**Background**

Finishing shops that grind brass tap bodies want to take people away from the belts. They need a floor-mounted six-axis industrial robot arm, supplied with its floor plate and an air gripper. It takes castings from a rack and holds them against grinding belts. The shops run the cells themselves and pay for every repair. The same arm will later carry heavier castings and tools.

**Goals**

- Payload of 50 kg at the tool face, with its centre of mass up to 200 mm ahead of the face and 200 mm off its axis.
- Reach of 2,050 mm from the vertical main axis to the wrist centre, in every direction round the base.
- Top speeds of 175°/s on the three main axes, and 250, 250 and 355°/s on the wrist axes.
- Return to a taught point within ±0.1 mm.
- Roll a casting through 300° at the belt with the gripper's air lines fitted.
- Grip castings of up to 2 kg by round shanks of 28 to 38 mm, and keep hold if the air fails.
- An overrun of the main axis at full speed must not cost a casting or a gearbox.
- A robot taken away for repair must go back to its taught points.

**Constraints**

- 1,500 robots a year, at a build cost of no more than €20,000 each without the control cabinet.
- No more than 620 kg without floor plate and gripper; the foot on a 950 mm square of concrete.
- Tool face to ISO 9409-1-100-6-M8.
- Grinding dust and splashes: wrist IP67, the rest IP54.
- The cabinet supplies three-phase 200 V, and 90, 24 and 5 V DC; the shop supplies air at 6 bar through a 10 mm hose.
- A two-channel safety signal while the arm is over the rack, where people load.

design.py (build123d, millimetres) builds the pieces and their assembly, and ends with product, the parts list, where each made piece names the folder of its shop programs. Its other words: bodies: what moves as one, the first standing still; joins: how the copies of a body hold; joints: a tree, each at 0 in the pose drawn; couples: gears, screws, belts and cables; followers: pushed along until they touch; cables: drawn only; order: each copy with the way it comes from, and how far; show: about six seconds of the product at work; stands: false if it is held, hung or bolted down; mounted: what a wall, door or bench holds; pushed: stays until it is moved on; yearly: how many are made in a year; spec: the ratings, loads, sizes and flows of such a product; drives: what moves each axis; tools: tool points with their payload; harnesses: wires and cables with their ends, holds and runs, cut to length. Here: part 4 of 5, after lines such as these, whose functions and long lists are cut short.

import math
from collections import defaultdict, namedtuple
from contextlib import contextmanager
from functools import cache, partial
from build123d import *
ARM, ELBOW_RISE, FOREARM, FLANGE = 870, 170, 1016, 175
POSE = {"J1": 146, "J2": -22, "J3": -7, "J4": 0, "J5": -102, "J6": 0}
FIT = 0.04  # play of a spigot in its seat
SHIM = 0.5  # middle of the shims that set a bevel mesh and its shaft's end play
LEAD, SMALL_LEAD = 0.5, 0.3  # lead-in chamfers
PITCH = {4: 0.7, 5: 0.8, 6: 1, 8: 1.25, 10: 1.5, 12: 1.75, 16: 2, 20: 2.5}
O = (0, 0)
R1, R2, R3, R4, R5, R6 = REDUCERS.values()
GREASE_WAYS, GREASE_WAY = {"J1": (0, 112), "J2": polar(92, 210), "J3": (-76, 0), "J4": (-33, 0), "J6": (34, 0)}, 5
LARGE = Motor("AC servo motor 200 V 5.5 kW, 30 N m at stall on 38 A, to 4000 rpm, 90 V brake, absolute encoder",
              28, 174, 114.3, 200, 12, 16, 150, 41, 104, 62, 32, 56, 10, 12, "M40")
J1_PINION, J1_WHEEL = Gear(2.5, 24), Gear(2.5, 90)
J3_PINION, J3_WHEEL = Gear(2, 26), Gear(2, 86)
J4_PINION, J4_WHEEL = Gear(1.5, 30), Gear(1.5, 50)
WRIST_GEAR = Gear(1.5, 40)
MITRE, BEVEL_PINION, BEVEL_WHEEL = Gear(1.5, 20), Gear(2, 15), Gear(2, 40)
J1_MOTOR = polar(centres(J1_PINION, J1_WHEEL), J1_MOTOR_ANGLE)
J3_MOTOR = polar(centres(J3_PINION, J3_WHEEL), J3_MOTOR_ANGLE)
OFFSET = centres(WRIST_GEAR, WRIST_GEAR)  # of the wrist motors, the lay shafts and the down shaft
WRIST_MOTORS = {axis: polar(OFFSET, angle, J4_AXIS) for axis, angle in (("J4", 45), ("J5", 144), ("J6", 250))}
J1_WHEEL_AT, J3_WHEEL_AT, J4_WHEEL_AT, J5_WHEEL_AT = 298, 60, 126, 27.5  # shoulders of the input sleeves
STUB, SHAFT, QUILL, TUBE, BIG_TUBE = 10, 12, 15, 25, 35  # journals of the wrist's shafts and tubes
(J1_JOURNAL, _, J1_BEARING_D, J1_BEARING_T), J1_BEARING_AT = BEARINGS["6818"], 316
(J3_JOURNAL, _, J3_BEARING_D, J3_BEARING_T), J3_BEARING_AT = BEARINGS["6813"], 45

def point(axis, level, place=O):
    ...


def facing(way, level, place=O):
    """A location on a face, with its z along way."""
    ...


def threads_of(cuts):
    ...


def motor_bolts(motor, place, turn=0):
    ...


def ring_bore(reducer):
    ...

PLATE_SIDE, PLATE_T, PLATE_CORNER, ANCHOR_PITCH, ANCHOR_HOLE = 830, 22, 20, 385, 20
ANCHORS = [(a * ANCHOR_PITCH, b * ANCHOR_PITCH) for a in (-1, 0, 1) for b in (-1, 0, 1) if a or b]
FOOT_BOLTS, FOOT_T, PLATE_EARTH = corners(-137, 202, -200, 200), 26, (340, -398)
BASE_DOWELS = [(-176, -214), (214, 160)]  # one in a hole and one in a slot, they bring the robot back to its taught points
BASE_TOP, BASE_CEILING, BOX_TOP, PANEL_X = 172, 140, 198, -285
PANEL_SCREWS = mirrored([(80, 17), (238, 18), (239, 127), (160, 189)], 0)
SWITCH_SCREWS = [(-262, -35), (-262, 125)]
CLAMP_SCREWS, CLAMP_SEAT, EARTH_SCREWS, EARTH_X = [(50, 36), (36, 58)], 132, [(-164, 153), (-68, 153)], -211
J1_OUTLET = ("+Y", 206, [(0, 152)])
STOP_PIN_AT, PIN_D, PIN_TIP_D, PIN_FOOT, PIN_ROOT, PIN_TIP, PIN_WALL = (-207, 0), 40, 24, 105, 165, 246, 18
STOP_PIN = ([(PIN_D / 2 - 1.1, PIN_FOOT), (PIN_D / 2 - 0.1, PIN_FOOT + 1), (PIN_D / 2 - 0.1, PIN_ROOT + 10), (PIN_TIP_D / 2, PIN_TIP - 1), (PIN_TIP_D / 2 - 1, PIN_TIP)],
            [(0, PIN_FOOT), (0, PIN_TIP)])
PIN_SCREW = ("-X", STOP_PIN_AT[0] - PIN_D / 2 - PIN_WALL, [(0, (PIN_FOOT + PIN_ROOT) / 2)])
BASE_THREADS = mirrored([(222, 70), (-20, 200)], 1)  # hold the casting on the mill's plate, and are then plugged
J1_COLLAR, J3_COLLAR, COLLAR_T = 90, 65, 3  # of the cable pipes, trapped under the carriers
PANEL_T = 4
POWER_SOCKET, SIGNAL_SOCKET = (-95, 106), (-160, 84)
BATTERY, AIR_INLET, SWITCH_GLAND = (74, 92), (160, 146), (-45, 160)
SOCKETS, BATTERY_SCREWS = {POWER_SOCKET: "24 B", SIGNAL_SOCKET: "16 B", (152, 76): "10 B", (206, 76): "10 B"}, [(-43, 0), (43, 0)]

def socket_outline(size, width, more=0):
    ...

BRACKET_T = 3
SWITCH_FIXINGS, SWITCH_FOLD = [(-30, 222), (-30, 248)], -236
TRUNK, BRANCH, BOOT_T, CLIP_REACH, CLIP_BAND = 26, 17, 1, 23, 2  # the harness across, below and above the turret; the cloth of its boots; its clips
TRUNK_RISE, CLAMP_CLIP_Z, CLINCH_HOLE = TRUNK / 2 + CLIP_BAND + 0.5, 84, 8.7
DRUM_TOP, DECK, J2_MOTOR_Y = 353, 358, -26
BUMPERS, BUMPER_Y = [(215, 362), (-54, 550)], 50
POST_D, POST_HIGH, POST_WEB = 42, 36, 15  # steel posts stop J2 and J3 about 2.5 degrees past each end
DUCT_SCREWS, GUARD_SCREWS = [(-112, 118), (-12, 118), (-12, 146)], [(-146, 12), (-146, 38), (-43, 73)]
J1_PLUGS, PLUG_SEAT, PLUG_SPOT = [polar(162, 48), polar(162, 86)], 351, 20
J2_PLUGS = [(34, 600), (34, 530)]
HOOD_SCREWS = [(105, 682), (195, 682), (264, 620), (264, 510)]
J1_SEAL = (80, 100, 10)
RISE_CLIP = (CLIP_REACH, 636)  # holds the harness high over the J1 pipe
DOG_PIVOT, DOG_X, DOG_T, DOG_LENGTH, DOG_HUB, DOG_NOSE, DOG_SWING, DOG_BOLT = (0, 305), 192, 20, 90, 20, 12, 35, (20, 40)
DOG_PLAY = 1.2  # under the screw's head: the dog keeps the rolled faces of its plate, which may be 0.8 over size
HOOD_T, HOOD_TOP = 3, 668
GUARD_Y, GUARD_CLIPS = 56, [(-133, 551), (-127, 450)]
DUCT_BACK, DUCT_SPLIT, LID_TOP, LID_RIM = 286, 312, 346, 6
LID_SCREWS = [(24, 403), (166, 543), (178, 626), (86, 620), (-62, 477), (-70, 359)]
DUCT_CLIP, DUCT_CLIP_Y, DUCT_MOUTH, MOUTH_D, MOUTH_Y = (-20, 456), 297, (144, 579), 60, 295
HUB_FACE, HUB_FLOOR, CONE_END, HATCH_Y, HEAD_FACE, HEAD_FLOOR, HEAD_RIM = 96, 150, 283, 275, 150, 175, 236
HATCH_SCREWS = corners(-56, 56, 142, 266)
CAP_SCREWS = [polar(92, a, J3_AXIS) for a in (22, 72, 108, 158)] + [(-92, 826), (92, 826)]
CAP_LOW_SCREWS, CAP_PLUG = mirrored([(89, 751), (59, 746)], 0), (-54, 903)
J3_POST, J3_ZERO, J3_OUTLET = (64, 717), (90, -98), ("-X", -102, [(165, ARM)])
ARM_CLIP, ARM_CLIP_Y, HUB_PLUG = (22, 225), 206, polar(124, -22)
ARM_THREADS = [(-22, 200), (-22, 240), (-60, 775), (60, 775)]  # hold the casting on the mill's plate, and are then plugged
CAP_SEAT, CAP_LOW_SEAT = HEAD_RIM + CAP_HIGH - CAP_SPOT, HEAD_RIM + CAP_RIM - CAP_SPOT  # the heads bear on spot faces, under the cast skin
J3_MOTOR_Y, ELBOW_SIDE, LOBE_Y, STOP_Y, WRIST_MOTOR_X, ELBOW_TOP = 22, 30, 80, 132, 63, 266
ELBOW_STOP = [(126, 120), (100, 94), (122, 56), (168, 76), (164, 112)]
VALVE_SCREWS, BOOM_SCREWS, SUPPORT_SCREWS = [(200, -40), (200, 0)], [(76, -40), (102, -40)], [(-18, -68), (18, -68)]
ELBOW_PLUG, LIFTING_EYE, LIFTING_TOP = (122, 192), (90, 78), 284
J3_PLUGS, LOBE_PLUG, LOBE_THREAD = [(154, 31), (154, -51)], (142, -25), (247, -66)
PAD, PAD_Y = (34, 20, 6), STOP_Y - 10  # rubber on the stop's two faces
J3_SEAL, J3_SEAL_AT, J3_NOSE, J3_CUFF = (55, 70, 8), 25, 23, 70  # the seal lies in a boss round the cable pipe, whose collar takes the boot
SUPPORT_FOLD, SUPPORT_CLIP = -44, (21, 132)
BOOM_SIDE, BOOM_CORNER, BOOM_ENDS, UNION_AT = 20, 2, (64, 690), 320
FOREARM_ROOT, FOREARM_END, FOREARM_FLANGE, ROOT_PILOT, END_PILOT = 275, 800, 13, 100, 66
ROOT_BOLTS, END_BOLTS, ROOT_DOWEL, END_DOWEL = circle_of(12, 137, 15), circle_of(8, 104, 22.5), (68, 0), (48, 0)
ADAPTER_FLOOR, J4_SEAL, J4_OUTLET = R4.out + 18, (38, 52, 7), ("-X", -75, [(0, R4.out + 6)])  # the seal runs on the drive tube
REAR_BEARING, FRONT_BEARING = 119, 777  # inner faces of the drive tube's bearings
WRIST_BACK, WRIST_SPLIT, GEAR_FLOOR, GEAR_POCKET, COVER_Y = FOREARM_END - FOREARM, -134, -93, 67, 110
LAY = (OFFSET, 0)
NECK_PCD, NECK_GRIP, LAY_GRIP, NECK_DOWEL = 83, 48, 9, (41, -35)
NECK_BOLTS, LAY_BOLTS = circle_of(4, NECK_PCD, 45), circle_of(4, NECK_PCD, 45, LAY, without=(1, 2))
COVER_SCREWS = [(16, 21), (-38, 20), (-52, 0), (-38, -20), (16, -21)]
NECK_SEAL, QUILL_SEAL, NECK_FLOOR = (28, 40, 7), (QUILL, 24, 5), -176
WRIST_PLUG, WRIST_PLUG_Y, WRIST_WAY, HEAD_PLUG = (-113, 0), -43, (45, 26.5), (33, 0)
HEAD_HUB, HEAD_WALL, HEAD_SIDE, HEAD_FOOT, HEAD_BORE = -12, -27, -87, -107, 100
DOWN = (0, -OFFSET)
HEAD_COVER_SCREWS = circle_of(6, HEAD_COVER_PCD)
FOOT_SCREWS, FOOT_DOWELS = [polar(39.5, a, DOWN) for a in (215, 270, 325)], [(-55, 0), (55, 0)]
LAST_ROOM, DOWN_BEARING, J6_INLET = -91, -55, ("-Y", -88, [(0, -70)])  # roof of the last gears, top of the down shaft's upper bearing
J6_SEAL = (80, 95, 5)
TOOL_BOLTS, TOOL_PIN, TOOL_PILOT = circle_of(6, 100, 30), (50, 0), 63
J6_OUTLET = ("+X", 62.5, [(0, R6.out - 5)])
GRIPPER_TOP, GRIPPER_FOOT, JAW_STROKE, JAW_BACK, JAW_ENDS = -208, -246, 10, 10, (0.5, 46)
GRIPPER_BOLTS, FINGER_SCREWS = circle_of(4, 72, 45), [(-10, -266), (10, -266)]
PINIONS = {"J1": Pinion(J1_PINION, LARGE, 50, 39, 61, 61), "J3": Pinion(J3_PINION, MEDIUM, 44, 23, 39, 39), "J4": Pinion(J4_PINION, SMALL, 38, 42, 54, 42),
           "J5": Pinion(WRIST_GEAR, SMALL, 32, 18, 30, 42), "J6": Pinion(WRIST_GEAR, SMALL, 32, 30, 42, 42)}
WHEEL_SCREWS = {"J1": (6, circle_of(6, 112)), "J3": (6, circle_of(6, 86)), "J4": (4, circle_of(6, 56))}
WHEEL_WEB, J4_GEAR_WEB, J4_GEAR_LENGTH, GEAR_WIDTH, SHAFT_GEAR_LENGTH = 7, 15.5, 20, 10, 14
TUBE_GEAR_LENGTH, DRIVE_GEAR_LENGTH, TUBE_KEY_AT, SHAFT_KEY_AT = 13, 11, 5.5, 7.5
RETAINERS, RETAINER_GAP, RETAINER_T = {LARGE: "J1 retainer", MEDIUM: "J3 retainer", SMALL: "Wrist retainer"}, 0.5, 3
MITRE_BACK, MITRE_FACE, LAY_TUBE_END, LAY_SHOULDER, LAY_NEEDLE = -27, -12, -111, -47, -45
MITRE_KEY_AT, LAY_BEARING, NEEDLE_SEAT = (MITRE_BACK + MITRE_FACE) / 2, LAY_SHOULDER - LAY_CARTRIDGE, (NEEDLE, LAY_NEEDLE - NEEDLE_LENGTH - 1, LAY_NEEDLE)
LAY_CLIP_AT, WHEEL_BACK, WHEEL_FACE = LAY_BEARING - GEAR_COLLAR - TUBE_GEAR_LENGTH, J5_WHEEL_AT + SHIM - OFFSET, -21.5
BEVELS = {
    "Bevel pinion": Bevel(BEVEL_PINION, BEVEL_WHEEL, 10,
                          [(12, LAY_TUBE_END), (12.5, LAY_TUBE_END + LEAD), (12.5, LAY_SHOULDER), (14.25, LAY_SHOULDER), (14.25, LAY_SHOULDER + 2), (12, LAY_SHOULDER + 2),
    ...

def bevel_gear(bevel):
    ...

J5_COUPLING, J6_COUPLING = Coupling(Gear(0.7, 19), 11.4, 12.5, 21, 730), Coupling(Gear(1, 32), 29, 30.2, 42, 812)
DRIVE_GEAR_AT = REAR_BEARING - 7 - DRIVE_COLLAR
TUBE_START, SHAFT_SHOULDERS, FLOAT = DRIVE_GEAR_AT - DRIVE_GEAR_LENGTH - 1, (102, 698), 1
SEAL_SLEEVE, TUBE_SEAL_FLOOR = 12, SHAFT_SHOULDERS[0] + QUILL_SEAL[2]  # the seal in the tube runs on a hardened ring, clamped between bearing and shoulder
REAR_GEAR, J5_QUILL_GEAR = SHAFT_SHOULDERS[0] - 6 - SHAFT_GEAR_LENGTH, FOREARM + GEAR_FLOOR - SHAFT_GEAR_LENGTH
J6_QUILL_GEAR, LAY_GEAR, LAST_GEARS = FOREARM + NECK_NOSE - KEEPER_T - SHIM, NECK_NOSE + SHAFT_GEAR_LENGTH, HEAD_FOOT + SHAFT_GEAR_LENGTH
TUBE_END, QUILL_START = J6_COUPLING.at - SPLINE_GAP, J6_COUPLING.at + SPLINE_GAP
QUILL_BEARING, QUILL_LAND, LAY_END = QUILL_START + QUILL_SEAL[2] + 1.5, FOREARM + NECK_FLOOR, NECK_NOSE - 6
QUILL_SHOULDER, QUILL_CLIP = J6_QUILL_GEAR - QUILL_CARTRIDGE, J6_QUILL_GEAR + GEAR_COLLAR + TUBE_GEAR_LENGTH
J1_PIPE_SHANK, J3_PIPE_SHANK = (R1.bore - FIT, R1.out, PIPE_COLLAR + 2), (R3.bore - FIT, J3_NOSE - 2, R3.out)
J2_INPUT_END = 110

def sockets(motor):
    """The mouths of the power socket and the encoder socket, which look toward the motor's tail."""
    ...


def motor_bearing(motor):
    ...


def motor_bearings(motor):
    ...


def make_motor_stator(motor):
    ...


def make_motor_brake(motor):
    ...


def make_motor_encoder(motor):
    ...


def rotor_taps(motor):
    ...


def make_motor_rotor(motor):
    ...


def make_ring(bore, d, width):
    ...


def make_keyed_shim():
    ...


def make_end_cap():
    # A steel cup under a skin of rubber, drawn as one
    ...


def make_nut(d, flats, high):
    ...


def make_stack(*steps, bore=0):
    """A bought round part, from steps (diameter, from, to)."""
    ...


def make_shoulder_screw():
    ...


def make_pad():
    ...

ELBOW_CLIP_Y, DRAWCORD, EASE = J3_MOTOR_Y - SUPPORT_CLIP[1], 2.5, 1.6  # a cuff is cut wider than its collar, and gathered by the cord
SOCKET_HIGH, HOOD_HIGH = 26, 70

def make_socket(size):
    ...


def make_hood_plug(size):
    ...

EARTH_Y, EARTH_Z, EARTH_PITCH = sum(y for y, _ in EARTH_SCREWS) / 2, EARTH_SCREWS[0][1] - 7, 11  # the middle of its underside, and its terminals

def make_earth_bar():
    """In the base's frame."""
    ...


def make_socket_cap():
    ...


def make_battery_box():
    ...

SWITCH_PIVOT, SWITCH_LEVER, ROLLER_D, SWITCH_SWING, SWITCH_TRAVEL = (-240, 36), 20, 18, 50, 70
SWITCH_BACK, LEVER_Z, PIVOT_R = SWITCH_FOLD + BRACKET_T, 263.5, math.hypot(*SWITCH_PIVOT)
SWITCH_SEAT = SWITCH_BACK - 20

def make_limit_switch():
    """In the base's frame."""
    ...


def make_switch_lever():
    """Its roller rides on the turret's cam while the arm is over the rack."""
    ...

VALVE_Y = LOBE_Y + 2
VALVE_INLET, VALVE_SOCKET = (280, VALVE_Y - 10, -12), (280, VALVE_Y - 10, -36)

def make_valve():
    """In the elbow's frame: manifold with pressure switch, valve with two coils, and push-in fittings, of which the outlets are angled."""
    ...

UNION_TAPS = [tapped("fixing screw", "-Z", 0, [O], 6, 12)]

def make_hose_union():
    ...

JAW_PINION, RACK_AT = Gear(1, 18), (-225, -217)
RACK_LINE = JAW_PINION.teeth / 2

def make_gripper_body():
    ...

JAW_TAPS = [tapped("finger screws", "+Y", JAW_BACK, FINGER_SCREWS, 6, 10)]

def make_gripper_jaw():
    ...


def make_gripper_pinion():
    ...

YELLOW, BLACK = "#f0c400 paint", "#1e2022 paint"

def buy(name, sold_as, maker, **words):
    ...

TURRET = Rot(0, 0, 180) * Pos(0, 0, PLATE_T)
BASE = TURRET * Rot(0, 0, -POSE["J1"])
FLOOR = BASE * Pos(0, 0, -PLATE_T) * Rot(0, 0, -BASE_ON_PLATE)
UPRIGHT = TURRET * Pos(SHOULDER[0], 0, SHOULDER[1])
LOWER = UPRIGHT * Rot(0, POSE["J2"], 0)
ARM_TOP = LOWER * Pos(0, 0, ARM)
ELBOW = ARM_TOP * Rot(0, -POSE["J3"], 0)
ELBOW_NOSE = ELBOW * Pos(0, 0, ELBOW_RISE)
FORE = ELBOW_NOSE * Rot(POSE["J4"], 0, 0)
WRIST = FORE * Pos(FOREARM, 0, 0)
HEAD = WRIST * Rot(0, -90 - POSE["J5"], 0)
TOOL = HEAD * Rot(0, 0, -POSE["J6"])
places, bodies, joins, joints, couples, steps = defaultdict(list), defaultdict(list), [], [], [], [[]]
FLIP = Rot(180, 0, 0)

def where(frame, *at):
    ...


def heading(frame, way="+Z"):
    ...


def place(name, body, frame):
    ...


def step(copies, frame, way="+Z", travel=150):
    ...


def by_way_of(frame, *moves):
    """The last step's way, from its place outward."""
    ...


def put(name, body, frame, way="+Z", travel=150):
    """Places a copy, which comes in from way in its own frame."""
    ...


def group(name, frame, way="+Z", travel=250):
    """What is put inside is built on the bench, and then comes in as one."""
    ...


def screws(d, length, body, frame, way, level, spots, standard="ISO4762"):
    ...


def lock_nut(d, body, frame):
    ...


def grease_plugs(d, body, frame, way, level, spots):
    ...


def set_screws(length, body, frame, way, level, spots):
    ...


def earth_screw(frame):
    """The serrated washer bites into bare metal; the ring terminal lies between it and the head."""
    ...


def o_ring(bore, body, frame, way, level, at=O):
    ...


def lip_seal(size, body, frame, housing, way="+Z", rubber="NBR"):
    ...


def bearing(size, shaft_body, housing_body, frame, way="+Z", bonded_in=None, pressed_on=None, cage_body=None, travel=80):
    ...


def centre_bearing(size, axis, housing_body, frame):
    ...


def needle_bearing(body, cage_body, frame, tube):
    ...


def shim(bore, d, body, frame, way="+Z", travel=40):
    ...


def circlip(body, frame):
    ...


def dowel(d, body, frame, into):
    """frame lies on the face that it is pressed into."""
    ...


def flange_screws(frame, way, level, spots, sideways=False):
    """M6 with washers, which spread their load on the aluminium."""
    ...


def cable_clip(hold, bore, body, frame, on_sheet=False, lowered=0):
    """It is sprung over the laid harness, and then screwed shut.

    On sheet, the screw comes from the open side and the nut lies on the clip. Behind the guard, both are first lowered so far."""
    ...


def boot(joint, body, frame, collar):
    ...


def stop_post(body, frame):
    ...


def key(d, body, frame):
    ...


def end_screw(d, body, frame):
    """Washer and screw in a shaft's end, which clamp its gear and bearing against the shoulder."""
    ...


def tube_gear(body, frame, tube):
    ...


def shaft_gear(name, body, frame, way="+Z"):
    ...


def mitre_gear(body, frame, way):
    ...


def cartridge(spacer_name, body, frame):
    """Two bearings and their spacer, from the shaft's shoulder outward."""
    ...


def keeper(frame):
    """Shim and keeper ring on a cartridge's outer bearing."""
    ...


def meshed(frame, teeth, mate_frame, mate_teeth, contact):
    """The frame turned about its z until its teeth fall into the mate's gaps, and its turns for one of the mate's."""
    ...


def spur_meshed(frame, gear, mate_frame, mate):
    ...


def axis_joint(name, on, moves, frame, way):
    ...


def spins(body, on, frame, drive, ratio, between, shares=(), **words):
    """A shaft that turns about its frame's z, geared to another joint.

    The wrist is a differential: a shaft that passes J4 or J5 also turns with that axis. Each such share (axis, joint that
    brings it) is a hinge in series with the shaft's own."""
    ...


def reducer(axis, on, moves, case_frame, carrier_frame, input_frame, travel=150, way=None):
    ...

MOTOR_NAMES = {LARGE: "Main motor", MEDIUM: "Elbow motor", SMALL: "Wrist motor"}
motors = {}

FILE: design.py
def servo(axis, motor, on, rotor_body, frame, rotor_frame, bearing_bodies=()):
    """Stator, brake, encoder, rotor and its two bearings come as one unit."""
    part = lambda what, maker, share, **words: buy(f"{MOTOR_NAMES[motor]} {what}", motor.name, partial(maker, motor), grams=round(motor.kg * share), **words)
    copies = [place(part("stator", make_motor_stator, 580, material="steel", finish=BLACK), on, frame),
              place(part("brake", make_motor_brake, 170, material="steel", finish=BLACK), on, frame),
              place(part("encoder", make_motor_encoder, 20, material="PBT-GF30", finish="#c8141e plastic"), on, frame),
              place(part("rotor", make_motor_rotor, 230, material="steel", threads=threads_of(rotor_taps(motor))), rotor_body, rotor_frame)]
    motors[axis] = (motor, frame, *copies)
    race = part("bearing", lambda motor: make_ring(*motor_bearing(motor)), 9, material="steel")
    copies += [place(race, body, frame * Pos(0, 0, z)) for z, body in zip(motor_bearings(motor), [*bearing_bodies, on, on])]
    step(copies, frame, "-Z", 140)


def geared_servo(axis, on, frame, wheel, wheel_gear, wheel_frame, wheel_joint, draw_screw, foot_screw, standard="ISO4762", shares=()):
    """The pinion is keyed to the motor on the bench; the two then slide into mesh."""
    pinion, motor, body = PINIONS[axis], PINIONS[axis].motor, f"{axis} rotor"
    rotor_frame, ratio = spur_meshed(frame, pinion.gear, wheel_frame, wheel_gear)
    with group(f"{axis} motor", frame, "-Z", 110):
        servo(axis, motor, on, body, frame, rotor_frame, [f"{body} with {joint}" for joint, _ in shares])
        gear = put(f"{axis} pinion", body, rotor_frame)
        put(RETAINERS[motor], body, rotor_frame)
        screws(motor.end_screw, draw_screw, body, rotor_frame, "+Z", pinion.face + RETAINER_T, [O], standard)
    screws(motor.bolt, foot_screw, on, frame, "-Z", -motor.flange, motor_bolts(motor, O))
    spins(body, on, rotor_frame, wheel_joint, ratio, [gear, wheel], shares)


# ---- floor plate
put("Floor plate", "base", FLOOR)
ANCHOR_PARTS = [(buy("Anchor stud", "ROD M16x48", partial(make_stack, (16, -48, 0))), 48),  # bonded anchors, of which only the length above the floor is drawn
                (buy("Anchor washer", "ISO7089 M16", partial(make_ring, 17, 30, 3)), PLATE_T),
                (buy("Anchor nut", "ISO4032 M16", partial(make_nut, 16, 24, 14.8)), PLATE_T + 3)]
for anchor_part, height in ANCHOR_PARTS:
    step([place(anchor_part, "base", FLOOR * Pos(*at, height)) for at in ANCHORS], FLOOR, travel=60)
plate_earth = earth_screw(FLOOR * facing("+Z", PLATE_T, PLATE_EARTH))
for at in BASE_DOWELS:
    dowel(12, "base", BASE * facing("+Z", 0, at), "Floor plate-1")

# ---- J1: the reducer goes under the turret, the base under the reducer
axis_joint("J1", "base", "turret", TURRET * Pos(0, 0, R1.heads), "+Z")

with group("waist", TURRET, travel=100):
    put("Turret", "turret", TURRET)
    lip_seal(J1_SEAL, "turret", TURRET * facing("-Z", 345), "Turret-1")
    o_ring(ring_bore(R1), "turret", TURRET, "-Z", R1.seat)
    with group("J1 gearing", TURRET, "-Z", 150):
        reducer("J1", "turret", "base", TURRET, BASE, TURRET)
        joins.append([put("J1 cable pipe", "base", BASE, "-Z", 200), "J1 reducer carrier-1", "glue"])
        put("J1 centre gear", "J1 input", TURRET * Pos(0, 0, J1_WHEEL_AT))
        screws(6, 16, "J1 input", TURRET, "+Z", J1_WHEEL_AT + WHEEL_WEB, WHEEL_SCREWS["J1"][1])
        centre_bearing("6818", "J1", "turret", TURRET * Pos(0, 0, J1_BEARING_AT))
    screws(12, 50, "turret", TURRET, "-Z", R1.heads, R1.bolts)
    with group("base", BASE, "-Z", 150):
        put("Base", "base", BASE)
        put("Stop pin", "base", BASE * Pos(*STOP_PIN_AT))
        set_screws(20, "base", BASE, PIN_SCREW[0], STOP_PIN_AT[0] - STOP_PIN[0][1][0] - 20, PIN_SCREW[2])
        for at in BASE_THREADS:
            set_screws(10, "base", BASE, "+Z", 140 if at[0] > 0 else 150, [at])
    screws(16, 55, "base", BASE, "-Z", BASE_CEILING, R1.out_bolts[16])
    with group("clamp plate", BASE, "-Z", 150):
        put("Clamp plate", "base", BASE * Pos(0, 0, CLAMP_SEAT - BRACKET_T))
        buy("Clinch nut", "CLINCH M6", partial(make_stack, (CLINCH_HOLE, -0.9, 0), (11, 0, 4), bore=6))
        joins.append([put("Clinch nut", "base", BASE * facing("+X", TRUNK_RISE + BRACKET_T, (CLIP_REACH, CLAMP_CLIP_Z))), "Clamp plate-1", "press"])
    screws(6, 14, "base", BASE, "-Z", CLAMP_SEAT - BRACKET_T, CLAMP_SCREWS)
    grease_plugs(10, "base", BASE, *J1_OUTLET)
    joins.append([put("J1 cable guide", "base", BASE * Pos(0, 0, J1_PIPE_SHANK[2])), "J1 cable pipe-1", "press"])
    by_way_of(TURRET, (0, 0, 16), (-250, 0, 0))
    DOG = TURRET * facing("+X", DOG_X, DOG_PIVOT)
    put("Stop dog", "stop dog", DOG * Pos(0, 0, DOG_PLAY / 2))
    put(buy("Shoulder screw", "shoulder screw ISO 7379 20x40, M16, 12.9", make_shoulder_screw, material="steel", finish="blackened steel",
            threads=[{"male": True, "d": 16, "pitch": PITCH[16], "from": [0, 0, -DOG_BOLT[1]], "to": [0, 0, -DOG_BOLT[1] - 22]}]), "turret", DOG * Pos(0, 0, DOG_T + DOG_PLAY))
joints.append({"name": "stop dog", "type": "hinge", "on": "turret", "moves": "stop dog", "at": where(DOG, 0, 0, DOG_T / 2), "axis": heading(DOG), "range": [-DOG_SWING, DOG_SWING]})
for at in FOOT_BOLTS:
    put(buy("Foot washer", "ISO7089 M20", partial(make_ring, 21, 37, 3)), "base", BASE * facing("+Z", FOOT_T, at))
    by_way_of(BASE, (0, 0, 60), (0, 2 * at[1], 0))
    screws(20, 50, "base", BASE, "+Z", FOOT_T + 3, [at])
    by_way_of(BASE, (0, 0, 60), (0, 2 * at[1], 0))
put("Cable guard", "turret", TURRET * facing("-Y", GUARD_Y), "+Y", 350)
screws(6, 12, "turret", TURRET, "+Z", DECK + BRACKET_T, GUARD_SCREWS)
o_ring(122, "turret", TURRET, "+Z", DECK, J1_MOTOR)
geared_servo("J1", "turret", TURRET * facing("-Z", DECK, J1_MOTOR) * Rot(0, 0, -135), "J1 centre gear-1", J1_WHEEL, TURRET, "J1 input", 30, 30)
grease_plugs(10, "turret", TURRET, "+Z", PLUG_SEAT, J1_PLUGS)

# ---- J2
axis_joint("J2", "turret", "lower arm", UPRIGHT * Pos(0, R2.heads, 0), "+Y")
J2_DRIVE = UPRIGHT * facing("+Y", 0) * Rot(0, 0, 180)
o_ring(ring_bore(R2), "turret", UPRIGHT, "+Y", R2.seat)
reducer("J2", "turret", "lower arm", UPRIGHT, LOWER, J2_DRIVE)
screws(12, 45, "turret", UPRIGHT, "+Y", R2.heads, R2.bolts)
o_ring(122, "turret", UPRIGHT, "-Y", J2_MOTOR_Y)
with group("J2 motor", J2_DRIVE, "-Z", 180):
    servo("J2", LARGE, "turret", "J2 input", *[J2_DRIVE * Pos(0, 0, J2_MOTOR_Y)] * 2)
    step(["J2 reducer input-1"], J2_DRIVE, travel=80)
    screws(LARGE.end_screw, 100, "J2 input", J2_DRIVE, "+Z", J2_INPUT_END, [O])
screws(12, 30, "turret", UPRIGHT, "-Y", J2_MOTOR_Y - LARGE.flange, motor_bolts(LARGE, O))
grease_plugs(10, "turret", TURRET, "-Y", J2_MOTOR_Y, J2_PLUGS)
buy("Bumper", "rubber sleeve 42x52x36", partial(make_ring, POST_D + FIT, 52, POST_HIGH), material="rubber NBR", finish="black rubber")
for at in BUMPERS:
    j2_post = stop_post("turret", TURRET * facing("+Y", BUMPER_Y, at))
    joins.append([put("Bumper", "turret", TURRET * facing("+Y", BUMPER_Y, at)), j2_post, "glue"])
with group("lower arm", LOWER, "+Y", 150):
    put("Lower arm", "lower arm", LOWER)
    set_screws(10, "lower arm", LOWER, "-Y", 122, ARM_THREADS[:2])
    set_screws(10, "lower arm", LOWER, "-Y", HEAD_FACE + 3, ARM_THREADS[2:])
    joins.append([put("J2 arm guide", "lower arm", LOWER * facing("+Y", CONE_END)), "Lower arm-1", "press"])
screws(10, 45, "lower arm", LOWER, "+Y", HUB_FLOOR, R2.out_bolts[10])
screws(16, 55, "lower arm", LOWER, "+Y", HUB_FLOOR, R2.out_bolts[16])
grease_plugs(6, "lower arm", LOWER, "+Y", HUB_FLOOR, [GREASE_WAYS["J2"]])
grease_plugs(6, "lower arm", LOWER, *J3_OUTLET)
stop_post("lower arm", LOWER * facing("-Y", HEAD_FACE - 3, J3_POST))

# ---- J3
axis_joint("J3", "lower arm", "elbow", ELBOW * Pos(0, R3.heads, 0), "-Y")
J3_DRIVE = ELBOW * facing("+Y", 0)
with group("elbow", ELBOW, "-Y", 100):
    put("Elbow housing", "elbow", ELBOW)
    lip_seal(J3_SEAL, "elbow", ELBOW * facing("+Y", J3_SEAL_AT), "Elbow housing-1")
    o_ring(ring_bore(R3), "elbow", ELBOW, "+Y", R3.seat)
    with group("J3 gearing", ELBOW, "+Y", 150):
        reducer("J3", "elbow", "lower arm", ELBOW, ARM_TOP, J3_DRIVE)
        joins.append([put("J3 cable pipe", "lower arm", J3_DRIVE), "J3 reducer carrier-1", "glue"])
        put("J3 centre gear", "J3 input", J3_DRIVE * Pos(0, 0, J3_WHEEL_AT) * FLIP)
        screws(6, 16, "J3 input", J3_DRIVE, "-Z", J3_WHEEL_AT - WHEEL_WEB, WHEEL_SCREWS["J3"][1])
        centre_bearing("6813", "J3", "elbow", J3_DRIVE * Pos(0, 0, J3_BEARING_AT) * FLIP)
    screws(8, 45, "elbow", ELBOW, "+Y", R3.heads, R3.bolts)
    for mouth in (facing("-Y", J3_PIPE_SHANK[1]), facing("+Y", R3.out + COLLAR_T)):
        joins.append([put("J3 cable guide", "lower arm", ELBOW * mouth), "J3 cable pipe-1", "press"])
    buy("Stop pad", "rubber pad {}x{}x{}".format(*PAD), make_pad, material="rubber NBR", finish="black rubber")
    for face in (ELBOW_STOP[0:2], ELBOW_STOP[2:4]):
        a, b = (Vector(point("Y", PAD_Y, corner)) for corner in face)
        joins.append([put("Stop pad", "elbow", ELBOW * Plane((a + b) / 2, b - a, Vector(0, 1, 0).cross(b - a)).location, travel=20), "Elbow housing-1", "glue"])
screws(10, 40, "lower arm", ARM_TOP, "+Y", HEAD_FLOOR, R3.out_bolts[10])
put("Cable support", "elbow", ELBOW * facing("-Y", J3_MOTOR_Y))
screws(6, 12, "elbow", ELBOW, "-Y", J3_MOTOR_Y - BRACKET_T, SUPPORT_SCREWS)
o_ring(115, "elbow", ELBOW, "-Y", J3_MOTOR_Y, J3_MOTOR)
geared_servo("J3", "elbow", ELBOW * facing("+Y", J3_MOTOR_Y, J3_MOTOR) * Rot(0, 0, 180), "J3 centre gear-1", J3_WHEEL, J3_DRIVE, "J3 input", 25, 25, "ISO7380")
grease_plugs(10, "elbow", ELBOW, "+Y", LOBE_Y + 2, J3_PLUGS)
grease_plugs(6, "elbow", ELBOW, "+Y", LOBE_Y, [LOBE_PLUG])
grease_plugs(10, "elbow", ELBOW, "+Y", 108, [ELBOW_PLUG])

# ---- J4 and the forearm with its two shafts
axis_joint("J4", "elbow", "forearm", ELBOW_NOSE * Pos(R4.heads, 0, 0), "+X")
# Each shaft's frame is turned into mesh with the one before.
LINE = FORE * facing("+X", 0)
MITRE_R, PINION_R, WHEEL_R = (gear.module * gear.teeth / 2 for gear in (MITRE, BEVEL_PINION, BEVEL_WHEEL))
LAY_LINE, lay_ratio = spur_meshed(WRIST * facing("+X", 0, LAY) * Rot(0, 0, 180), WRIST_GEAR, LINE, WRIST_GEAR)
WHEEL_LINE, wheel_ratio = meshed(WRIST * facing("+Y", OFFSET), BEVEL_WHEEL.teeth, LAY_LINE, BEVEL_PINION.teeth, WRIST * Pos(-WHEEL_R, OFFSET - PINION_R, 0))
CROSS_LINE, cross_ratio = meshed(WRIST * facing("-Y", OFFSET), MITRE.teeth, LAY_LINE, MITRE.teeth, WRIST * Pos(-MITRE_R, OFFSET + MITRE_R, 0))
FAR_MITRE = CROSS_LINE * Pos(0, 0, 2 * OFFSET) * FLIP
DOWN_LINE, down_ratio = meshed(HEAD * Pos(*DOWN) * Rot(0, 0, -90), MITRE.teeth, FAR_MITRE, MITRE.teeth, HEAD * Pos(0, -OFFSET - MITRE_R, -MITRE_R))
J6_DRIVE, last_ratio = spur_meshed(HEAD, WRIST_GEAR, DOWN_LINE, WRIST_GEAR)
o_ring(ring_bore(R4), "elbow", ELBOW_NOSE, "+X", R4.seat)
with group("forearm", LINE, travel=150):
    reducer("J4", "elbow", "forearm", ELBOW_NOSE, FORE, LINE)
    put("Forearm adapter", "forearm", LINE)
    screws(8, 30, "forearm", LINE, "+Z", ADAPTER_FLOOR, R4.out_bolts[8])
    lip_seal(J4_SEAL, "forearm", LINE * Pos(0, 0, ADAPTER_FLOOR) * FLIP, "Forearm adapter-1", "-Z", "FKM")
    grease_plugs(6, "forearm", LINE, *J4_OUTLET)
    dowel(5, "forearm", LINE * facing("+Z", FOREARM_ROOT, ROOT_DOWEL), "Forearm adapter-1")
    put("Drive tube", "drive tube", LINE, travel=200)
    bearing("6807", "drive tube", "J4 input", LINE * Pos(0, 0, REAR_BEARING - 7), "-Z", cage_body="J4 input")
    put("Drive collar", "drive tube", LINE * Pos(0, 0, DRIVE_GEAR_AT), "-Z", 40)
    key(BIG_TUBE, "drive tube", LINE * Pos(0, 0, DRIVE_GEAR_AT - TUBE_KEY_AT))
    put("J4 gear", "J4 input", LINE * Pos(0, 0, J4_WHEEL_AT) * FLIP)
    screws(4, 25, "J4 input", LINE, "-Z", J4_WHEEL_AT - J4_GEAR_WEB, WHEEL_SCREWS["J4"][1])
    rear_tube_gear = put("Drive gear", "drive tube", LINE * Pos(0, 0, DRIVE_GEAR_AT) * FLIP)
    joins.append([rear_tube_gear, "Drive tube-1", "press"])
    put("Forearm", "forearm", LINE, travel=560)
    flange_screws(LINE, "+Z", FOREARM_ROOT + FOREARM_FLANGE, ROOT_BOLTS)
    bearing("6807", "drive tube", "forearm", LINE * Pos(0, 0, FRONT_BEARING), bonded_in="Forearm-1", cage_body="drive tube with J5")
    with group("drive shaft", LINE, "-Z", 660):
        put("Drive shaft", "drive shaft", LINE)
        put(buy("Seal sleeve", f"inner ring IR {SHAFT}x{QUILL}x{SEAL_SLEEVE}, hardened and plunge ground", partial(make_ring, SHAFT, QUILL, SEAL_SLEEVE), material="steel"),
            "drive shaft", LINE * Pos(0, 0, SHAFT_SHOULDERS[0]), "-Z", 60)
        lip_seal(QUILL_SEAL, "drive tube", LINE * Pos(0, 0, TUBE_SEAL_FLOOR) * FLIP, "Drive tube-1", rubber="FKM")
        bearing("6901", "drive shaft", "drive tube", LINE * Pos(0, 0, SHAFT_SHOULDERS[0]) * FLIP, bonded_in="Drive tube-1")
        rear_shaft_gear = shaft_gear("Shaft gear", "drive shaft", LINE * Pos(0, 0, REAR_GEAR), "-Z")
        end_screw(SHAFT, "drive shaft", LINE * Pos(0, 0, REAR_GEAR) * FLIP)
    bearing("6802", "drive shaft", "drive tube", LINE * Pos(0, 0, SHAFT_SHOULDERS[1]), pressed_on="Drive shaft-1", travel=130)
for at in R4.bolts:
    screws(6, 40, "elbow", ELBOW_NOSE, "+X", R4.heads, [at])
    by_way_of(ELBOW_NOSE, (130, 0, 0), (0, 2 * at[0], 2 * at[1]))
MOTOR_SEATS = {axis: ELBOW * facing("+X", WRIST_MOTOR_X, at) * Rot(0, 0, 180 if axis == "J5" else -90) for axis, at in WRIST_MOTORS.items()}
geared_servo("J4", "elbow", MOTOR_SEATS["J4"], "J4 gear-1", J4_WHEEL, LINE, "J4 input", 16, 20)
geared_servo("J5", "elbow", MOTOR_SEATS["J5"], rear_shaft_gear, WRIST_GEAR, LINE, "drive shaft", 16, 20, shares=[("J4", "J4")])
geared_servo("J6", "elbow", MOTOR_SEATS["J6"], rear_tube_gear, WRIST_GEAR, LINE, "drive tube", 16, 20, shares=[("J4", "J4"), ("J5", "drive tube with J5")])

# ---- J5 and J6: the wrist is built on the bench, and plugs onto the forearm. The ratios run from the joint back to the motor.
axis_joint("J5", "forearm", "head", WRIST * Pos(0, R5.heads, 0), "-Y")
axis_joint("J6", "head", "tool", HEAD * Pos(0, 0, R6.heads), "-Z")
for bevel_name, bevel in BEVELS.items():
    buy(bevel_name, f"Zerol bevel gear of a matched set, module {bevel.gear.module}, {bevel.gear.teeth} teeth, generated, case-hardened and ground, soft at its key",
        partial(bevel_gear, bevel), material="steel")
with group("wrist", LINE, travel=120):
    put("Wrist housing", "forearm", WRIST)
    dowel(5, "forearm", WRIST * facing("-X", WRIST_SPLIT, NECK_DOWEL), "Wrist housing-1")
    shim(16, 22, "forearm", CROSS_LINE * Pos(0, 0, MITRE_BACK - 6 - SHIM), travel=150)
    with group("cross shaft", CROSS_LINE, travel=200):
        put("Cross shaft", "cross shaft", CROSS_LINE * Pos(0, 0, OFFSET))
        near_mitre = mitre_gear("cross shaft", CROSS_LINE, "-Z")
        bearing("6900", "cross shaft", "forearm", CROSS_LINE * Pos(0, 0, MITRE_BACK) * FLIP, bonded_in="Wrist housing-1")
        end_screw(STUB, "cross shaft", CROSS_LINE * Pos(0, 0, MITRE_BACK - 6) * FLIP)
    with group("lay shafts", LAY_LINE, "-Z"):
        put("Bevel pinion", "lay tube", LAY_LINE)
        needle_bearing("lay tube", "lay shaft with J5", LAY_LINE * Pos(0, 0, LAY_NEEDLE) * FLIP, "Bevel pinion-1")
        shim(30, 37, "forearm", LAY_LINE * Pos(0, 0, LAY_SHOULDER), "-Z", 80)
        cartridge("Bearing spacer", "lay tube", LAY_LINE * Pos(0, 0, LAY_SHOULDER) * FLIP)
        put("Lay shaft", "lay shaft", LAY_LINE, "-Z")
        lay_mitre = mitre_gear("lay shaft", LAY_LINE, "+Z")
        end_screw(STUB, "lay shaft", LAY_LINE * Pos(0, 0, MITRE_FACE))
    keeper(WRIST * facing("-X", LAY_BEARING, LAY))
    lay_tube_gear = tube_gear("lay tube", LAY_LINE * Pos(0, 0, LAY_BEARING) * FLIP, "Bevel pinion-1")
    circlip("lay tube", LAY_LINE * Pos(0, 0, LAY_CLIP_AT) * FLIP)
    with group("J5 quill", LINE, "-Z", 80):
        put("J5 quill", "drive shaft", LINE)
        front_shaft_gear = shaft_gear("Shaft gear", "drive shaft", LINE * Pos(0, 0, J5_QUILL_GEAR))
        bearing("6901", "drive shaft", "forearm", WRIST * facing("+X", GEAR_FLOOR), bonded_in="Wrist housing-1")
        end_screw(SHAFT, "drive shaft", WRIST * facing("+X", GEAR_FLOOR + 6))
    lay_shaft_gear = shaft_gear("Shaft gear", "lay shaft", LAY_LINE * Pos(0, 0, LAY_GEAR) * FLIP)
    with group("lay plate", LAY_LINE, "-Z", 200):
        put("Lay plate", "forearm", WRIST * facing("+X", WRIST_SPLIT, LAY))
        shim(17, 24, "forearm", LAY_LINE * Pos(0, 0, LAY_END - SHIM))
        bearing("6901", "lay shaft", "forearm", LAY_LINE * Pos(0, 0, LAY_END), bonded_in="Lay plate-1")
    end_screw(SHAFT, "lay shaft", LAY_LINE * Pos(0, 0, LAY_END) * FLIP)
    with group("wrist neck", LINE, "-Z", 200):
        put("Wrist neck", "forearm", WRIST)
        dowel(8, "forearm", WRIST * facing("-X", WRIST_BACK, END_DOWEL), "Wrist neck-1")
        lip_seal(NECK_SEAL, "forearm", LINE * Pos(0, 0, QUILL_LAND + 1), "Wrist neck-1", "-Z", "FKM")
        cartridge("Quill spacer", "drive tube", LINE * Pos(0, 0, QUILL_SHOULDER))
        keeper(LINE * Pos(0, 0, J6_QUILL_GEAR))
        with group("J6 quill", LINE, "-Z", 130):
            put("J6 quill", "drive tube", LINE)
            bearing("6802", "drive shaft", "drive tube", LINE * Pos(0, 0, QUILL_BEARING), "-Z", bonded_in="J6 quill-1")
            lip_seal(QUILL_SEAL, "drive tube", LINE * Pos(0, 0, QUILL_START + LEAD), "J6 quill-1", "-Z", "FKM")
        front_tube_gear = tube_gear("drive tube", LINE * Pos(0, 0, J6_QUILL_GEAR), "J6 quill-1")
        circlip("drive tube", LINE * Pos(0, 0, QUILL_CLIP))
    screws(8, 65, "forearm", WRIST, "-X", WRIST_SPLIT - NECK_GRIP, NECK_BOLTS)
    screws(8, 25, "forearm", WRIST, "-X", WRIST_SPLIT - LAY_GRIP, LAY_BOLTS)
    o_ring(ring_bore(R5), "forearm", WRIST, "-Y", R5.seat)
    with group("J5 gearing", WRIST, "-Y", 180):
        reducer("J5", "forearm", "head", WRIST, HEAD, WHEEL_LINE * Pos(0, 0, -OFFSET))
        put(buy("Keyed shim", f"arbor shim 25x35x{SHIM} with keyway", make_keyed_shim, material="steel"), "J5 input", WHEEL_LINE * Pos(0, 0, WHEEL_BACK - SHIM), travel=40)
        joins.append([put("Bevel wheel", "J5 input", WHEEL_LINE), "J5 reducer input-1", "press"])
        circlip("J5 input", WHEEL_LINE * Pos(0, 0, WHEEL_FACE))
    screws(5, 35, "forearm", WRIST, "-Y", R5.heads, R5.bolts)
    with group("head", HEAD, "-Y", 200):
        put("Wrist head", "head", HEAD)
        with group("down shaft", DOWN_LINE, "-Z", 120):
            down_gear = put("Down shaft", "down shaft", DOWN_LINE)
            bearing("6901", "down shaft", "head", DOWN_LINE * Pos(0, 0, HEAD_FOOT) * FLIP, bonded_in="Head plate-1")
            bearing("6805", "down shaft", "head", DOWN_LINE * Pos(0, 0, DOWN_BEARING - 7), bonded_in="Wrist head-1")
            shim(30, 37, "head", DOWN_LINE * Pos(0, 0, DOWN_BEARING), travel=70)
            down_mitre = mitre_gear("down shaft", DOWN_LINE, "+Z")
            end_screw(STUB, "down shaft", DOWN_LINE * Pos(0, 0, MITRE_FACE))
        for at in FOOT_DOWELS:
            dowel(5, "head", HEAD * facing("-Z", HEAD_FOOT, at), "Wrist head-1")
        shim(17, 24, "head", DOWN_LINE * Pos(0, 0, HEAD_FOOT - 6) * FLIP)
        put("Head plate", "head", HEAD, "-Z")
        screws(5, 16, "head", HEAD, "-Z", R6.seat, FOOT_SCREWS)
        with group("J6 gearing", HEAD, "-Z", 80):
            reducer("J6", "head", "tool", HEAD, TOOL, J6_DRIVE)
            last_gear = shaft_gear("Shaft gear", "J6 input", J6_DRIVE * Pos(0, 0, LAST_GEARS) * FLIP, "-Z")
            end_screw(SHAFT, "J6 input", J6_DRIVE * Pos(0, 0, LAST_GEARS))
        with group("J6 seal", HEAD, "-Z", 80):
            put("Seal ring", "head", HEAD)
            lip_seal(J6_SEAL, "head", HEAD * Pos(0, 0, R6.rim - 5), "Seal ring-1")
        screws(5, 45, "head", HEAD, "-Z", R6.rim - 7, R6.bolts)
    screws(8, 25, "head", HEAD, "-Y", HEAD_WALL, R5.out_bolts[8])
    far_mitre = mitre_gear("cross shaft", FAR_MITRE, "-Z")
    bearing("6900", "cross shaft", "head", FAR_MITRE * Pos(0, 0, MITRE_BACK) * FLIP)
    end_screw(STUB, "cross shaft", FAR_MITRE * Pos(0, 0, MITRE_BACK - 6) * FLIP)
    shim(16, 22, "head", FAR_MITRE * Pos(0, 0, MITRE_BACK - 6) * FLIP)
    put("Head cover", "head", HEAD * facing("+Y", HEAD_SIDE), "-Z")
    screws(5, 20, "head", HEAD, "-Y", HEAD_SIDE - 10, HEAD_COVER_SCREWS)
    grease_plugs(6, "head", HEAD, "-Y", HEAD_SIDE - 10, [HEAD_PLUG])
    grease_plugs(6, "head", HEAD, *J6_INLET)
    grease_plugs(6, "forearm", WRIST, "-Y", WRIST_PLUG_Y, [WRIST_PLUG])
    put("Wrist cover", "forearm", WRIST * facing("-Y", COVER_Y + BRACKET_T), "-Z")
    screws(5, 12, "forearm", WRIST, "+Y", COVER_Y + BRACKET_T, COVER_SCREWS)
    put("Tool flange", "tool", TOOL, "-Z")
    screws(6, 20, "tool", TOOL, "-Z", -FLANGE + 12, R6.out_bolts[6])
    grease_plugs(6, "tool", TOOL, *J6_OUTLET)
    buy("End cap", "sealing end cap 24x7", make_end_cap, material="rubber NBR", finish="black rubber")
    joins.append([put("End cap", "tool", TOOL * facing("-Z", R6.out)), "Tool flange-1", "press"])
    put("J6 muff", "drive tube", LINE * Pos(0, 0, J6_COUPLING.at), "-Z", 120)
    put("J5 muff", "drive shaft", LINE * Pos(0, 0, J5_COUPLING.at), "-Z", 40)
flange_screws(LINE, "-Z", FOREARM_END - FOREARM_FLANGE, END_BOLTS, 40)
spins("lay tube", "forearm", LAY_LINE * Pos(0, 0, LAY_SHOULDER - 7), "J5 input", 1 / wheel_ratio, ["Bevel pinion-1", "Bevel wheel-1"])
spins("drive shaft", "forearm", LINE * Pos(0, 0, FOREARM + GEAR_FLOOR), "lay tube", 1 / lay_ratio, [front_shaft_gear, lay_tube_gear])
spins("down shaft", "head", DOWN_LINE * Pos(0, 0, DOWN_BEARING - 3), "J6 input", 1 / last_ratio, [down_gear, last_gear])
spins("cross shaft", "head", FAR_MITRE * Pos(0, 0, MITRE_BACK) * FLIP, "down shaft", -1 / down_ratio, [far_mitre, down_mitre])
spins("lay shaft", "forearm", LAY_LINE * Pos(0, 0, LAY_NEEDLE - 5), "cross shaft", 1 / cross_ratio, [lay_mitre, near_mitre], [("J5", "J5")])
spins("drive tube", "forearm", LINE * Pos(0, 0, FRONT_BEARING), "lay shaft", 1 / lay_ratio, [front_tube_gear, lay_shaft_gear], [("J5", "lay shaft with J5")])

# ---- gripper
dowel(8, "tool", TOOL * facing("-Z", -FLANGE, TOOL_PIN), "Tool flange-1")
put("Gripper adapter", "tool", TOOL, "-Z")
screws(8, 30, "tool", TOOL, "-Z", -FLANGE - 18, TOOL_BOLTS)
GRIPPER = "two-jaw gripper 125 with double-acting air cylinder, rack synchronised, and a double pilot-operated check valve on its ports, 6 bar, 1000 N"
JAWS = {"jaw": TOOL, "other jaw": TOOL * Rot(0, 0, 180)}
buy("Gripper body", GRIPPER, make_gripper_body, material="aluminium", finish="#2a2623 paint", grams=1630)
buy("Gripper jaw", GRIPPER, make_gripper_jaw, material="steel", finish="blackened steel", grams=250, threads=threads_of(JAW_TAPS))
buy("Gripper pinion", GRIPPER, make_gripper_pinion, material="steel", grams=18)
step([place("Gripper body", "tool", TOOL), place("Gripper pinion", "jaw pinion", TOOL), *[place("Gripper jaw", jaw, frame) for jaw, frame in JAWS.items()]], TOOL, "-Z")
screws(6, 40, "tool", TOOL, "-Z", GRIPPER_TOP - 30, GRIPPER_BOLTS)
for jaw, jaw_frame in JAWS.items():
    joints.append({"name": jaw, "type": "slide", "on": "tool", "moves": jaw, "at": where(jaw_frame, 0, 18, -232), "axis": heading(jaw_frame, "+Y"), "range": [0, JAW_STROKE]})
    put("Finger", jaw, jaw_frame, "+Y")
    screws(6, 16, jaw, jaw_frame, "+Y", JAW_BACK + 8, FINGER_SCREWS)
spins("jaw pinion", "tool", TOOL * Pos(0, 0, RACK_AT[1]), "jaw", math.degrees(1 / RACK_LINE), ["Gripper pinion-1", "Gripper jaw-1"])
couples.append({"follows": "other jaw", "drive": "jaw pinion", "ratio": math.radians(RACK_LINE), "between": ["Gripper jaw-2", "Gripper pinion-1"]})

# ---- what carries the cables and hoses
BOOM = ELBOW * Pos(0, BOOM_SCREWS[0][1], ELBOW_TOP + BOOM_SIDE / 2)
UNION = BOOM * Pos(UNION_AT, 0, BOOM_SIDE / 2)
with group("hose boom", BOOM, travel=100):
    put("Hose boom", "elbow", BOOM)
    put(buy("Hose union", "twin push-in union for 6 mm hose", make_hose_union, material="aluminium", finish=BLACK, threads=threads_of(UNION_TAPS)), "elbow", UNION)
    screws(6, 30, "elbow", UNION, "-Z", -BOOM_SIDE, [O])
screws(6, 30, "elbow", ELBOW, "+Z", ELBOW_TOP + BOOM_SIDE, BOOM_SCREWS)
put(buy("Valve", "5/2 double solenoid valve 24 V 2 W on its manifold, with pressure switch", make_valve, material="aluminium", finish="#22262a paint", grams=450), "elbow", ELBOW, "+Y")
screws(5, 16, "elbow", ELBOW, "+Y", VALVE_Y + 8, VALVE_SCREWS)
put("Cable duct", "turret", TURRET, "+Y", 250)
screws(6, 20, "turret", TURRET, "+Z", DECK + 10, DUCT_SCREWS)
joins.append([put("J2 duct guide", "turret", TURRET * facing("+Y", MOUTH_Y, DUCT_MOUTH)), "Cable duct-1", "press"])
put("Switch bracket", "base", BASE * Pos(0, 0, BOX_TOP + 2), "-X")
screws(6, 12, "base", BASE, "+Z", BOX_TOP + 2 + BRACKET_T, SWITCH_SCREWS)
SWITCH = "roller lever limit switch 24 V with return spring and two positive-break contacts"
buy("Limit switch", SWITCH, make_limit_switch, material="zinc", finish=BLACK, grams=250)
buy("Switch lever", SWITCH, make_switch_lever, material="steel", finish=BLACK, grams=50)
step([place("Limit switch", "base", BASE), place("Switch lever", "switch lever", BASE)], BASE, "-X")
joints.append({"name": "switch lever", "type": "hinge", "on": "base", "moves": "switch lever", "at": where(BASE, *SWITCH_PIVOT, 255), "axis": heading(BASE, "-Z"),
               "range": [-SWITCH_SWING, SWITCH_TRAVEL - SWITCH_SWING]})
screws(4, 30, "base", BASE, "-X", SWITCH_SEAT, SWITCH_FIXINGS)
for at in SWITCH_FIXINGS:
    lock_nut(4, "base", BASE * facing("+X", SWITCH_BACK + BRACKET_T, at))
    by_way_of(BASE, (10, 0, 0), (0, -300, 0))
put(buy("Earth bar", "brass earth bar, 7 screw terminals to 16 mm2", make_earth_bar, material="brass", finish="brass"), "base", BASE, "-X")
before_harness = screws(6, 20, "base", BASE, "-X", EARTH_X - 12, EARTH_SCREWS)[-1]
cable_clip("base", TRUNK, "base", BASE * facing("-X", TRUNK_RISE, (CLIP_REACH, CLAMP_CLIP_Z)) * Rot(0, 0, 90))
boot("J1", "turret", TURRET, "Turret-1")
cable_clip("rise", TRUNK, "turret", TURRET * facing("-Y", J2_MOTOR_Y, RISE_CLIP) * Rot(0, 0, 90))
cable_clip("fall", BRANCH, "turret", TURRET * facing("-Y", GUARD_Y - BRACKET_T, GUARD_CLIPS[1]) * Rot(0, 0, -70), on_sheet=True, lowered=300)
cable_clip("loop", BRANCH, "turret", TURRET * facing("-Y", GUARD_Y - BRACKET_T, GUARD_CLIPS[0]) * Rot(0, 0, -90), on_sheet=True, lowered=200)
boot("J3", "elbow", ELBOW, "Elbow housing-1")
cable_clip("elbow", BRANCH, "elbow", ELBOW * facing("+Z", SUPPORT_FOLD + 2 * BRACKET_T, (SUPPORT_CLIP[0], ELBOW_CLIP_Y)) * Rot(0, 0, 90), on_sheet=True)
cable_clip("duct", BRANCH, "turret", TURRET * facing("+Y", DUCT_CLIP_Y, DUCT_CLIP) * Rot(0, 0, -45))

cable_clip("arm", BRANCH, "lower arm", LOWER * facing("+Y", ARM_CLIP_Y, ARM_CLIP) * Rot(0, 0, 90))

# ---- connector panel
PANEL_FACE, mounted_sockets = PANEL_X - PANEL_T, {}
# Power and signal differ in size, so their leads can't be swapped.
CONNECTORS = {"24 B": ("Power", "heavy-duty connector, size 24 B, six modules: two of 2 x 70 A, two of 3 x 40 A, two of 12 x 10 A, 250 V or more", 420),
              "16 B": ("Signal", "heavy-duty connector, size 16 B, 40 x 10 A", 220), "10 B": ("User", "heavy-duty connector, size 10 B", 160)}


def on_panel(at, high=0):
    return BASE * Plane(point("X", PANEL_FACE - high, at), (0, -1, 0), (-1, 0, 0)).location


with group("connector panel", BASE, "-X"):
    put("Connector panel", "base", BASE * facing("+X", PANEL_FACE))
    for at, size in SOCKETS.items():
        name, sold_as, grams = CONNECTORS[size]
        mounted_sockets[at] = put(buy(name + " socket", sold_as, partial(make_socket, size), material="aluminium", finish="#6f7478 paint", grams=grams), "base", on_panel(at))
        screws(4, 10, "base", on_panel(at), "+Z", 5, socket_outline(size, 32))
    put(buy("Battery box", "battery box with four D cells and a 1 A fuse, 6 V", make_battery_box, material="ABS", finish="black plastic", grams=700), "base", on_panel(BATTERY))
    screws(4, 14, "base", on_panel(BATTERY), "+Z", 9, BATTERY_SCREWS)
    for fitting, sold_as, at, finish in (("Air inlet", "push-in bulkhead reducer M12, 10 mm hose to 6 mm", AIR_INLET, "nickel"),
                                         ("Gland", "cable gland M12", SWITCH_GLAND, "black plastic")):
        put(buy(fitting, sold_as, partial(make_stack, (12, -14, 0), (19, 0, 7), (16, 7, 20), bore=6), material="brass", finish=finish,
                threads=[{"male": True, "d": 12, "pitch": 1.5, "from": [0, 0, 0], "to": [0, 0, -14]}]), "base", on_panel(at))
        put(buy("Thin nut", "ISO4035 M12x1.5", partial(make_nut, 12, 18, 6)), "base", on_panel(at, -PANEL_T) * FLIP)
by_way_of(BASE, (-90, 0, 0), (-300, 0, 150))
screws(6, 12, "base", BASE, "-X", PANEL_FACE, PANEL_SCREWS)
for at, size in SOCKETS.items():
    name, _, grams = CONNECTORS[size]
    closure = (buy("Socket cap", "heavy-duty cap, size 10 B, with locking clip", make_socket_cap, material="PA6", finish="#6f7478 plastic", grams=40) if name == "User" else
               buy(name + " plug", f"heavy-duty hood, size {size}, with gland and a locking clip at each end", partial(make_hood_plug, size), material="aluminium", finish="#85898c paint", grams=grams + 120))
    joins.append([put(closure, "base", on_panel(at, SOCKET_HIGH)), mounted_sockets[at], "clamp"])

# ---- covers
put("Duct lid", "turret", TURRET, "+Y")
screws(5, 16, "turret", TURRET, "+Y", DUCT_SPLIT + LID_RIM, LID_SCREWS)
put("Arm hatch", "lower arm", LOWER * facing("-Y", HATCH_Y + BRACKET_T), "-Z")
screws(6, 12, "lower arm", LOWER, "+Y", HATCH_Y + BRACKET_T, HATCH_SCREWS)
put("Arm cap", "lower arm", LOWER, "+Y")
screws(6, 25, "lower arm", LOWER, "+Y", CAP_SEAT, CAP_SCREWS)
screws(6, 16, "lower arm", LOWER, "+Y", CAP_LOW_SEAT, CAP_LOW_SCREWS)
grease_plugs(10, "lower arm", LOWER, "+Y", CAP_SEAT, [CAP_PLUG])
put("Motor hood", "turret", TURRET * facing("-Z", HOOD_TOP), "+Y", 300)
screws(6, 12, "turret", TURRET, "-Y", J2_MOTOR_Y - HOOD_T, HOOD_SCREWS)


# ================================================================ wiring
def end(copy, by, frame, at, way, **words):
    return {"on": copy, "by": by, "at": where(frame, *at), "out": heading(frame, way), **words}


# Windings that reach full speed on 200 V give 0.8 N m an amp (0.64 in the wrist), so these are the currents at the rated torques.
# Among 18 loaded wires each bears 0.55 of its rating: 30, 40, 17 and 9 A. Peaks of 2.7 times that last tenths of a second.
MOTOR_WIRES = {"J1": (10, 25), "J2": (16, 38), "J3": (4, 15), **dict.fromkeys(["J4", "J5", "J6"], (1.5, 6.3))}  # mm2, A
PLUG_EXITS = {"J1": (TURRET, "+Z"), "J2": (TURRET, "-X"), "J3": (ELBOW, "-Y"), "J4": (ELBOW, "-Z"), "J5": (ELBOW, "-Y"), "J6": (ELBOW, "-Z")}
ends = {
    # J2's phases lie on the 70 A modules, J1's and J3's on the 40 A ones, the wrist's and the brakes on the 10 A ones, and PE on the frame.
    "power": end("Power socket-1", "heavy-duty 30", on_panel(POWER_SOCKET), (0, 0, -15), "-Z", drawn="Power socket-1", amps=70),
    "signal": end("Signal socket-1", "heavy-duty 40", on_panel(SIGNAL_SOCKET), (0, 0, -15), "-Z", drawn="Signal socket-1", amps=10),
    "battery": end("Battery box-1", "Micro-Fit 2x6", on_panel(BATTERY), (36, -20, -30), "+X"),
    "air": end("Air inlet-1", "fitting", on_panel(AIR_INLET), (0, 0, -14), "-Z"),
    "switch": end("Limit switch-1", "M8 4", BASE, (SWITCH_BACK - 11, -44, 228), "-Y", fitted_in_place=True),
    "earth": end("Earth bar-1", "ferrule", BASE, (EARTH_X - 6, EARTH_Y + EARTH_PITCH / 2, EARTH_Z), "-Z", row=heading(BASE, "+Y"), pitch=EARTH_PITCH),
    "valve air": end("Valve-1", "fitting", ELBOW, VALVE_INLET, "-Y"),
    "valve": end("Valve-1", "M12 5", ELBOW, VALVE_SOCKET, "-Y"),
}
MOTOR_PINS = {"U": 1, "V": 2, "PE": 3, "BK+": 4, "BK-": 5, "W": 6}  # of the standard servo power insert, whose third contact leads and is bonded to the shell
VALVE_PINS = (("+24V hand", "brown"), ("RELEASE", "white"), ("0V hand", "blue"), ("GRIP", "black"), ("AIR OK", "grey"))  # M12, A-coded
LOW_VOLTAGE = "PTFE 600 V flex"  # these wires lie among the phases, and are insulated like them
wires, cables = [], []
for k, axis in enumerate(POSE):
    motor, frame, _, brake, encoder, _ = motors[axis]
    angled = {"exit": heading(*PLUG_EXITS[axis]), "keyed": "axis label and lead length"}
    ends[f"{axis} motor"] = end(brake, f"{motor.plug} 6", frame, sockets(motor)[0], "-Z", **angled)
    ends[f"{axis} encoder"] = end(encoder, "M12 8", frame, sockets(motor)[1], "-Z", **angled)
    size, amps = MOTOR_WIRES[axis]
    leads = [("U", size, "red", amps), ("V", size, "white", amps), ("W", size, "black", amps), ("BK+", 0.5, "yellow", 0.4), ("BK-", 0.5, "blue", 0.4)]
    wires += [[f"{axis} {net}", f"power.{5 * k + pin}", f"{axis} motor.{MOTOR_PINS[net]}", f"{mm2} mm2 {colour} PTFE torsion flex", load]
              for pin, (net, mm2, colour, load) in enumerate(leads, 1)]
    wires.append(["PE", f"earth.{k + 1}", f"{axis} motor.{MOTOR_PINS['PE']}", f"{size} mm2 green-yellow PTFE torsion flex"])
    wires += [[net, f"battery.{2 * k + pin}", f"{axis} encoder.{4 + pin}", f"AWG26 {colour} {LOW_VOLTAGE}", 0.01]
              for pin, net, colour in ((1, "+6V", "orange"), (2, "0V battery", "grey"))]
    wires += [[net, f"signal.{4 * k + pin}", f"{axis} encoder.{pin}", f"AWG22 {colour} {LOW_VOLTAGE}", 0.3] for pin, net, colour in ((1, "+5V", "red"), (2, "0V", "black"))]
    cables.append({"kind": "2x0.14 screened twisted pair, robot torsion cable", "d": 3, "from": "signal", "to": f"{axis} encoder",
                   "cores": [[f"{axis} {net}", str(4 * k + pin), str(pin), colour, 0.02] for pin, net, colour in ((3, "RD+", "white"), (4, "RD-", "green"))]})
wires += [[net, f"signal.{24 + pin}", f"valve.{pin}", f"AWG24 {colour} {LOW_VOLTAGE}", 0.1] for pin, (net, colour) in enumerate(VALVE_PINS, 1)]
cables += [{"kind": "4x0.34 cable", "d": 5, "from": "signal", "to": "switch",
            "cores": [[net, str(29 + pin), str(pin), colour, 0.05]
                      for pin, (net, colour) in enumerate((("TEST A", "brown"), ("J1 ZONE A", "white"), ("TEST B", "blue"), ("J1 ZONE B", "black")), 1)]},
           {"kind": "black PU hose 6x4", "d": 6, "from": "air", "to": "valve air"}]


def led(start, length, frame, points, finish):
    """A run of that free length, led through points of a link."""
    return [start, length, *[where(frame, *p) for p in points], finish]


def sleeved(run):
    return {"via": run, "cover": "sleeve"}
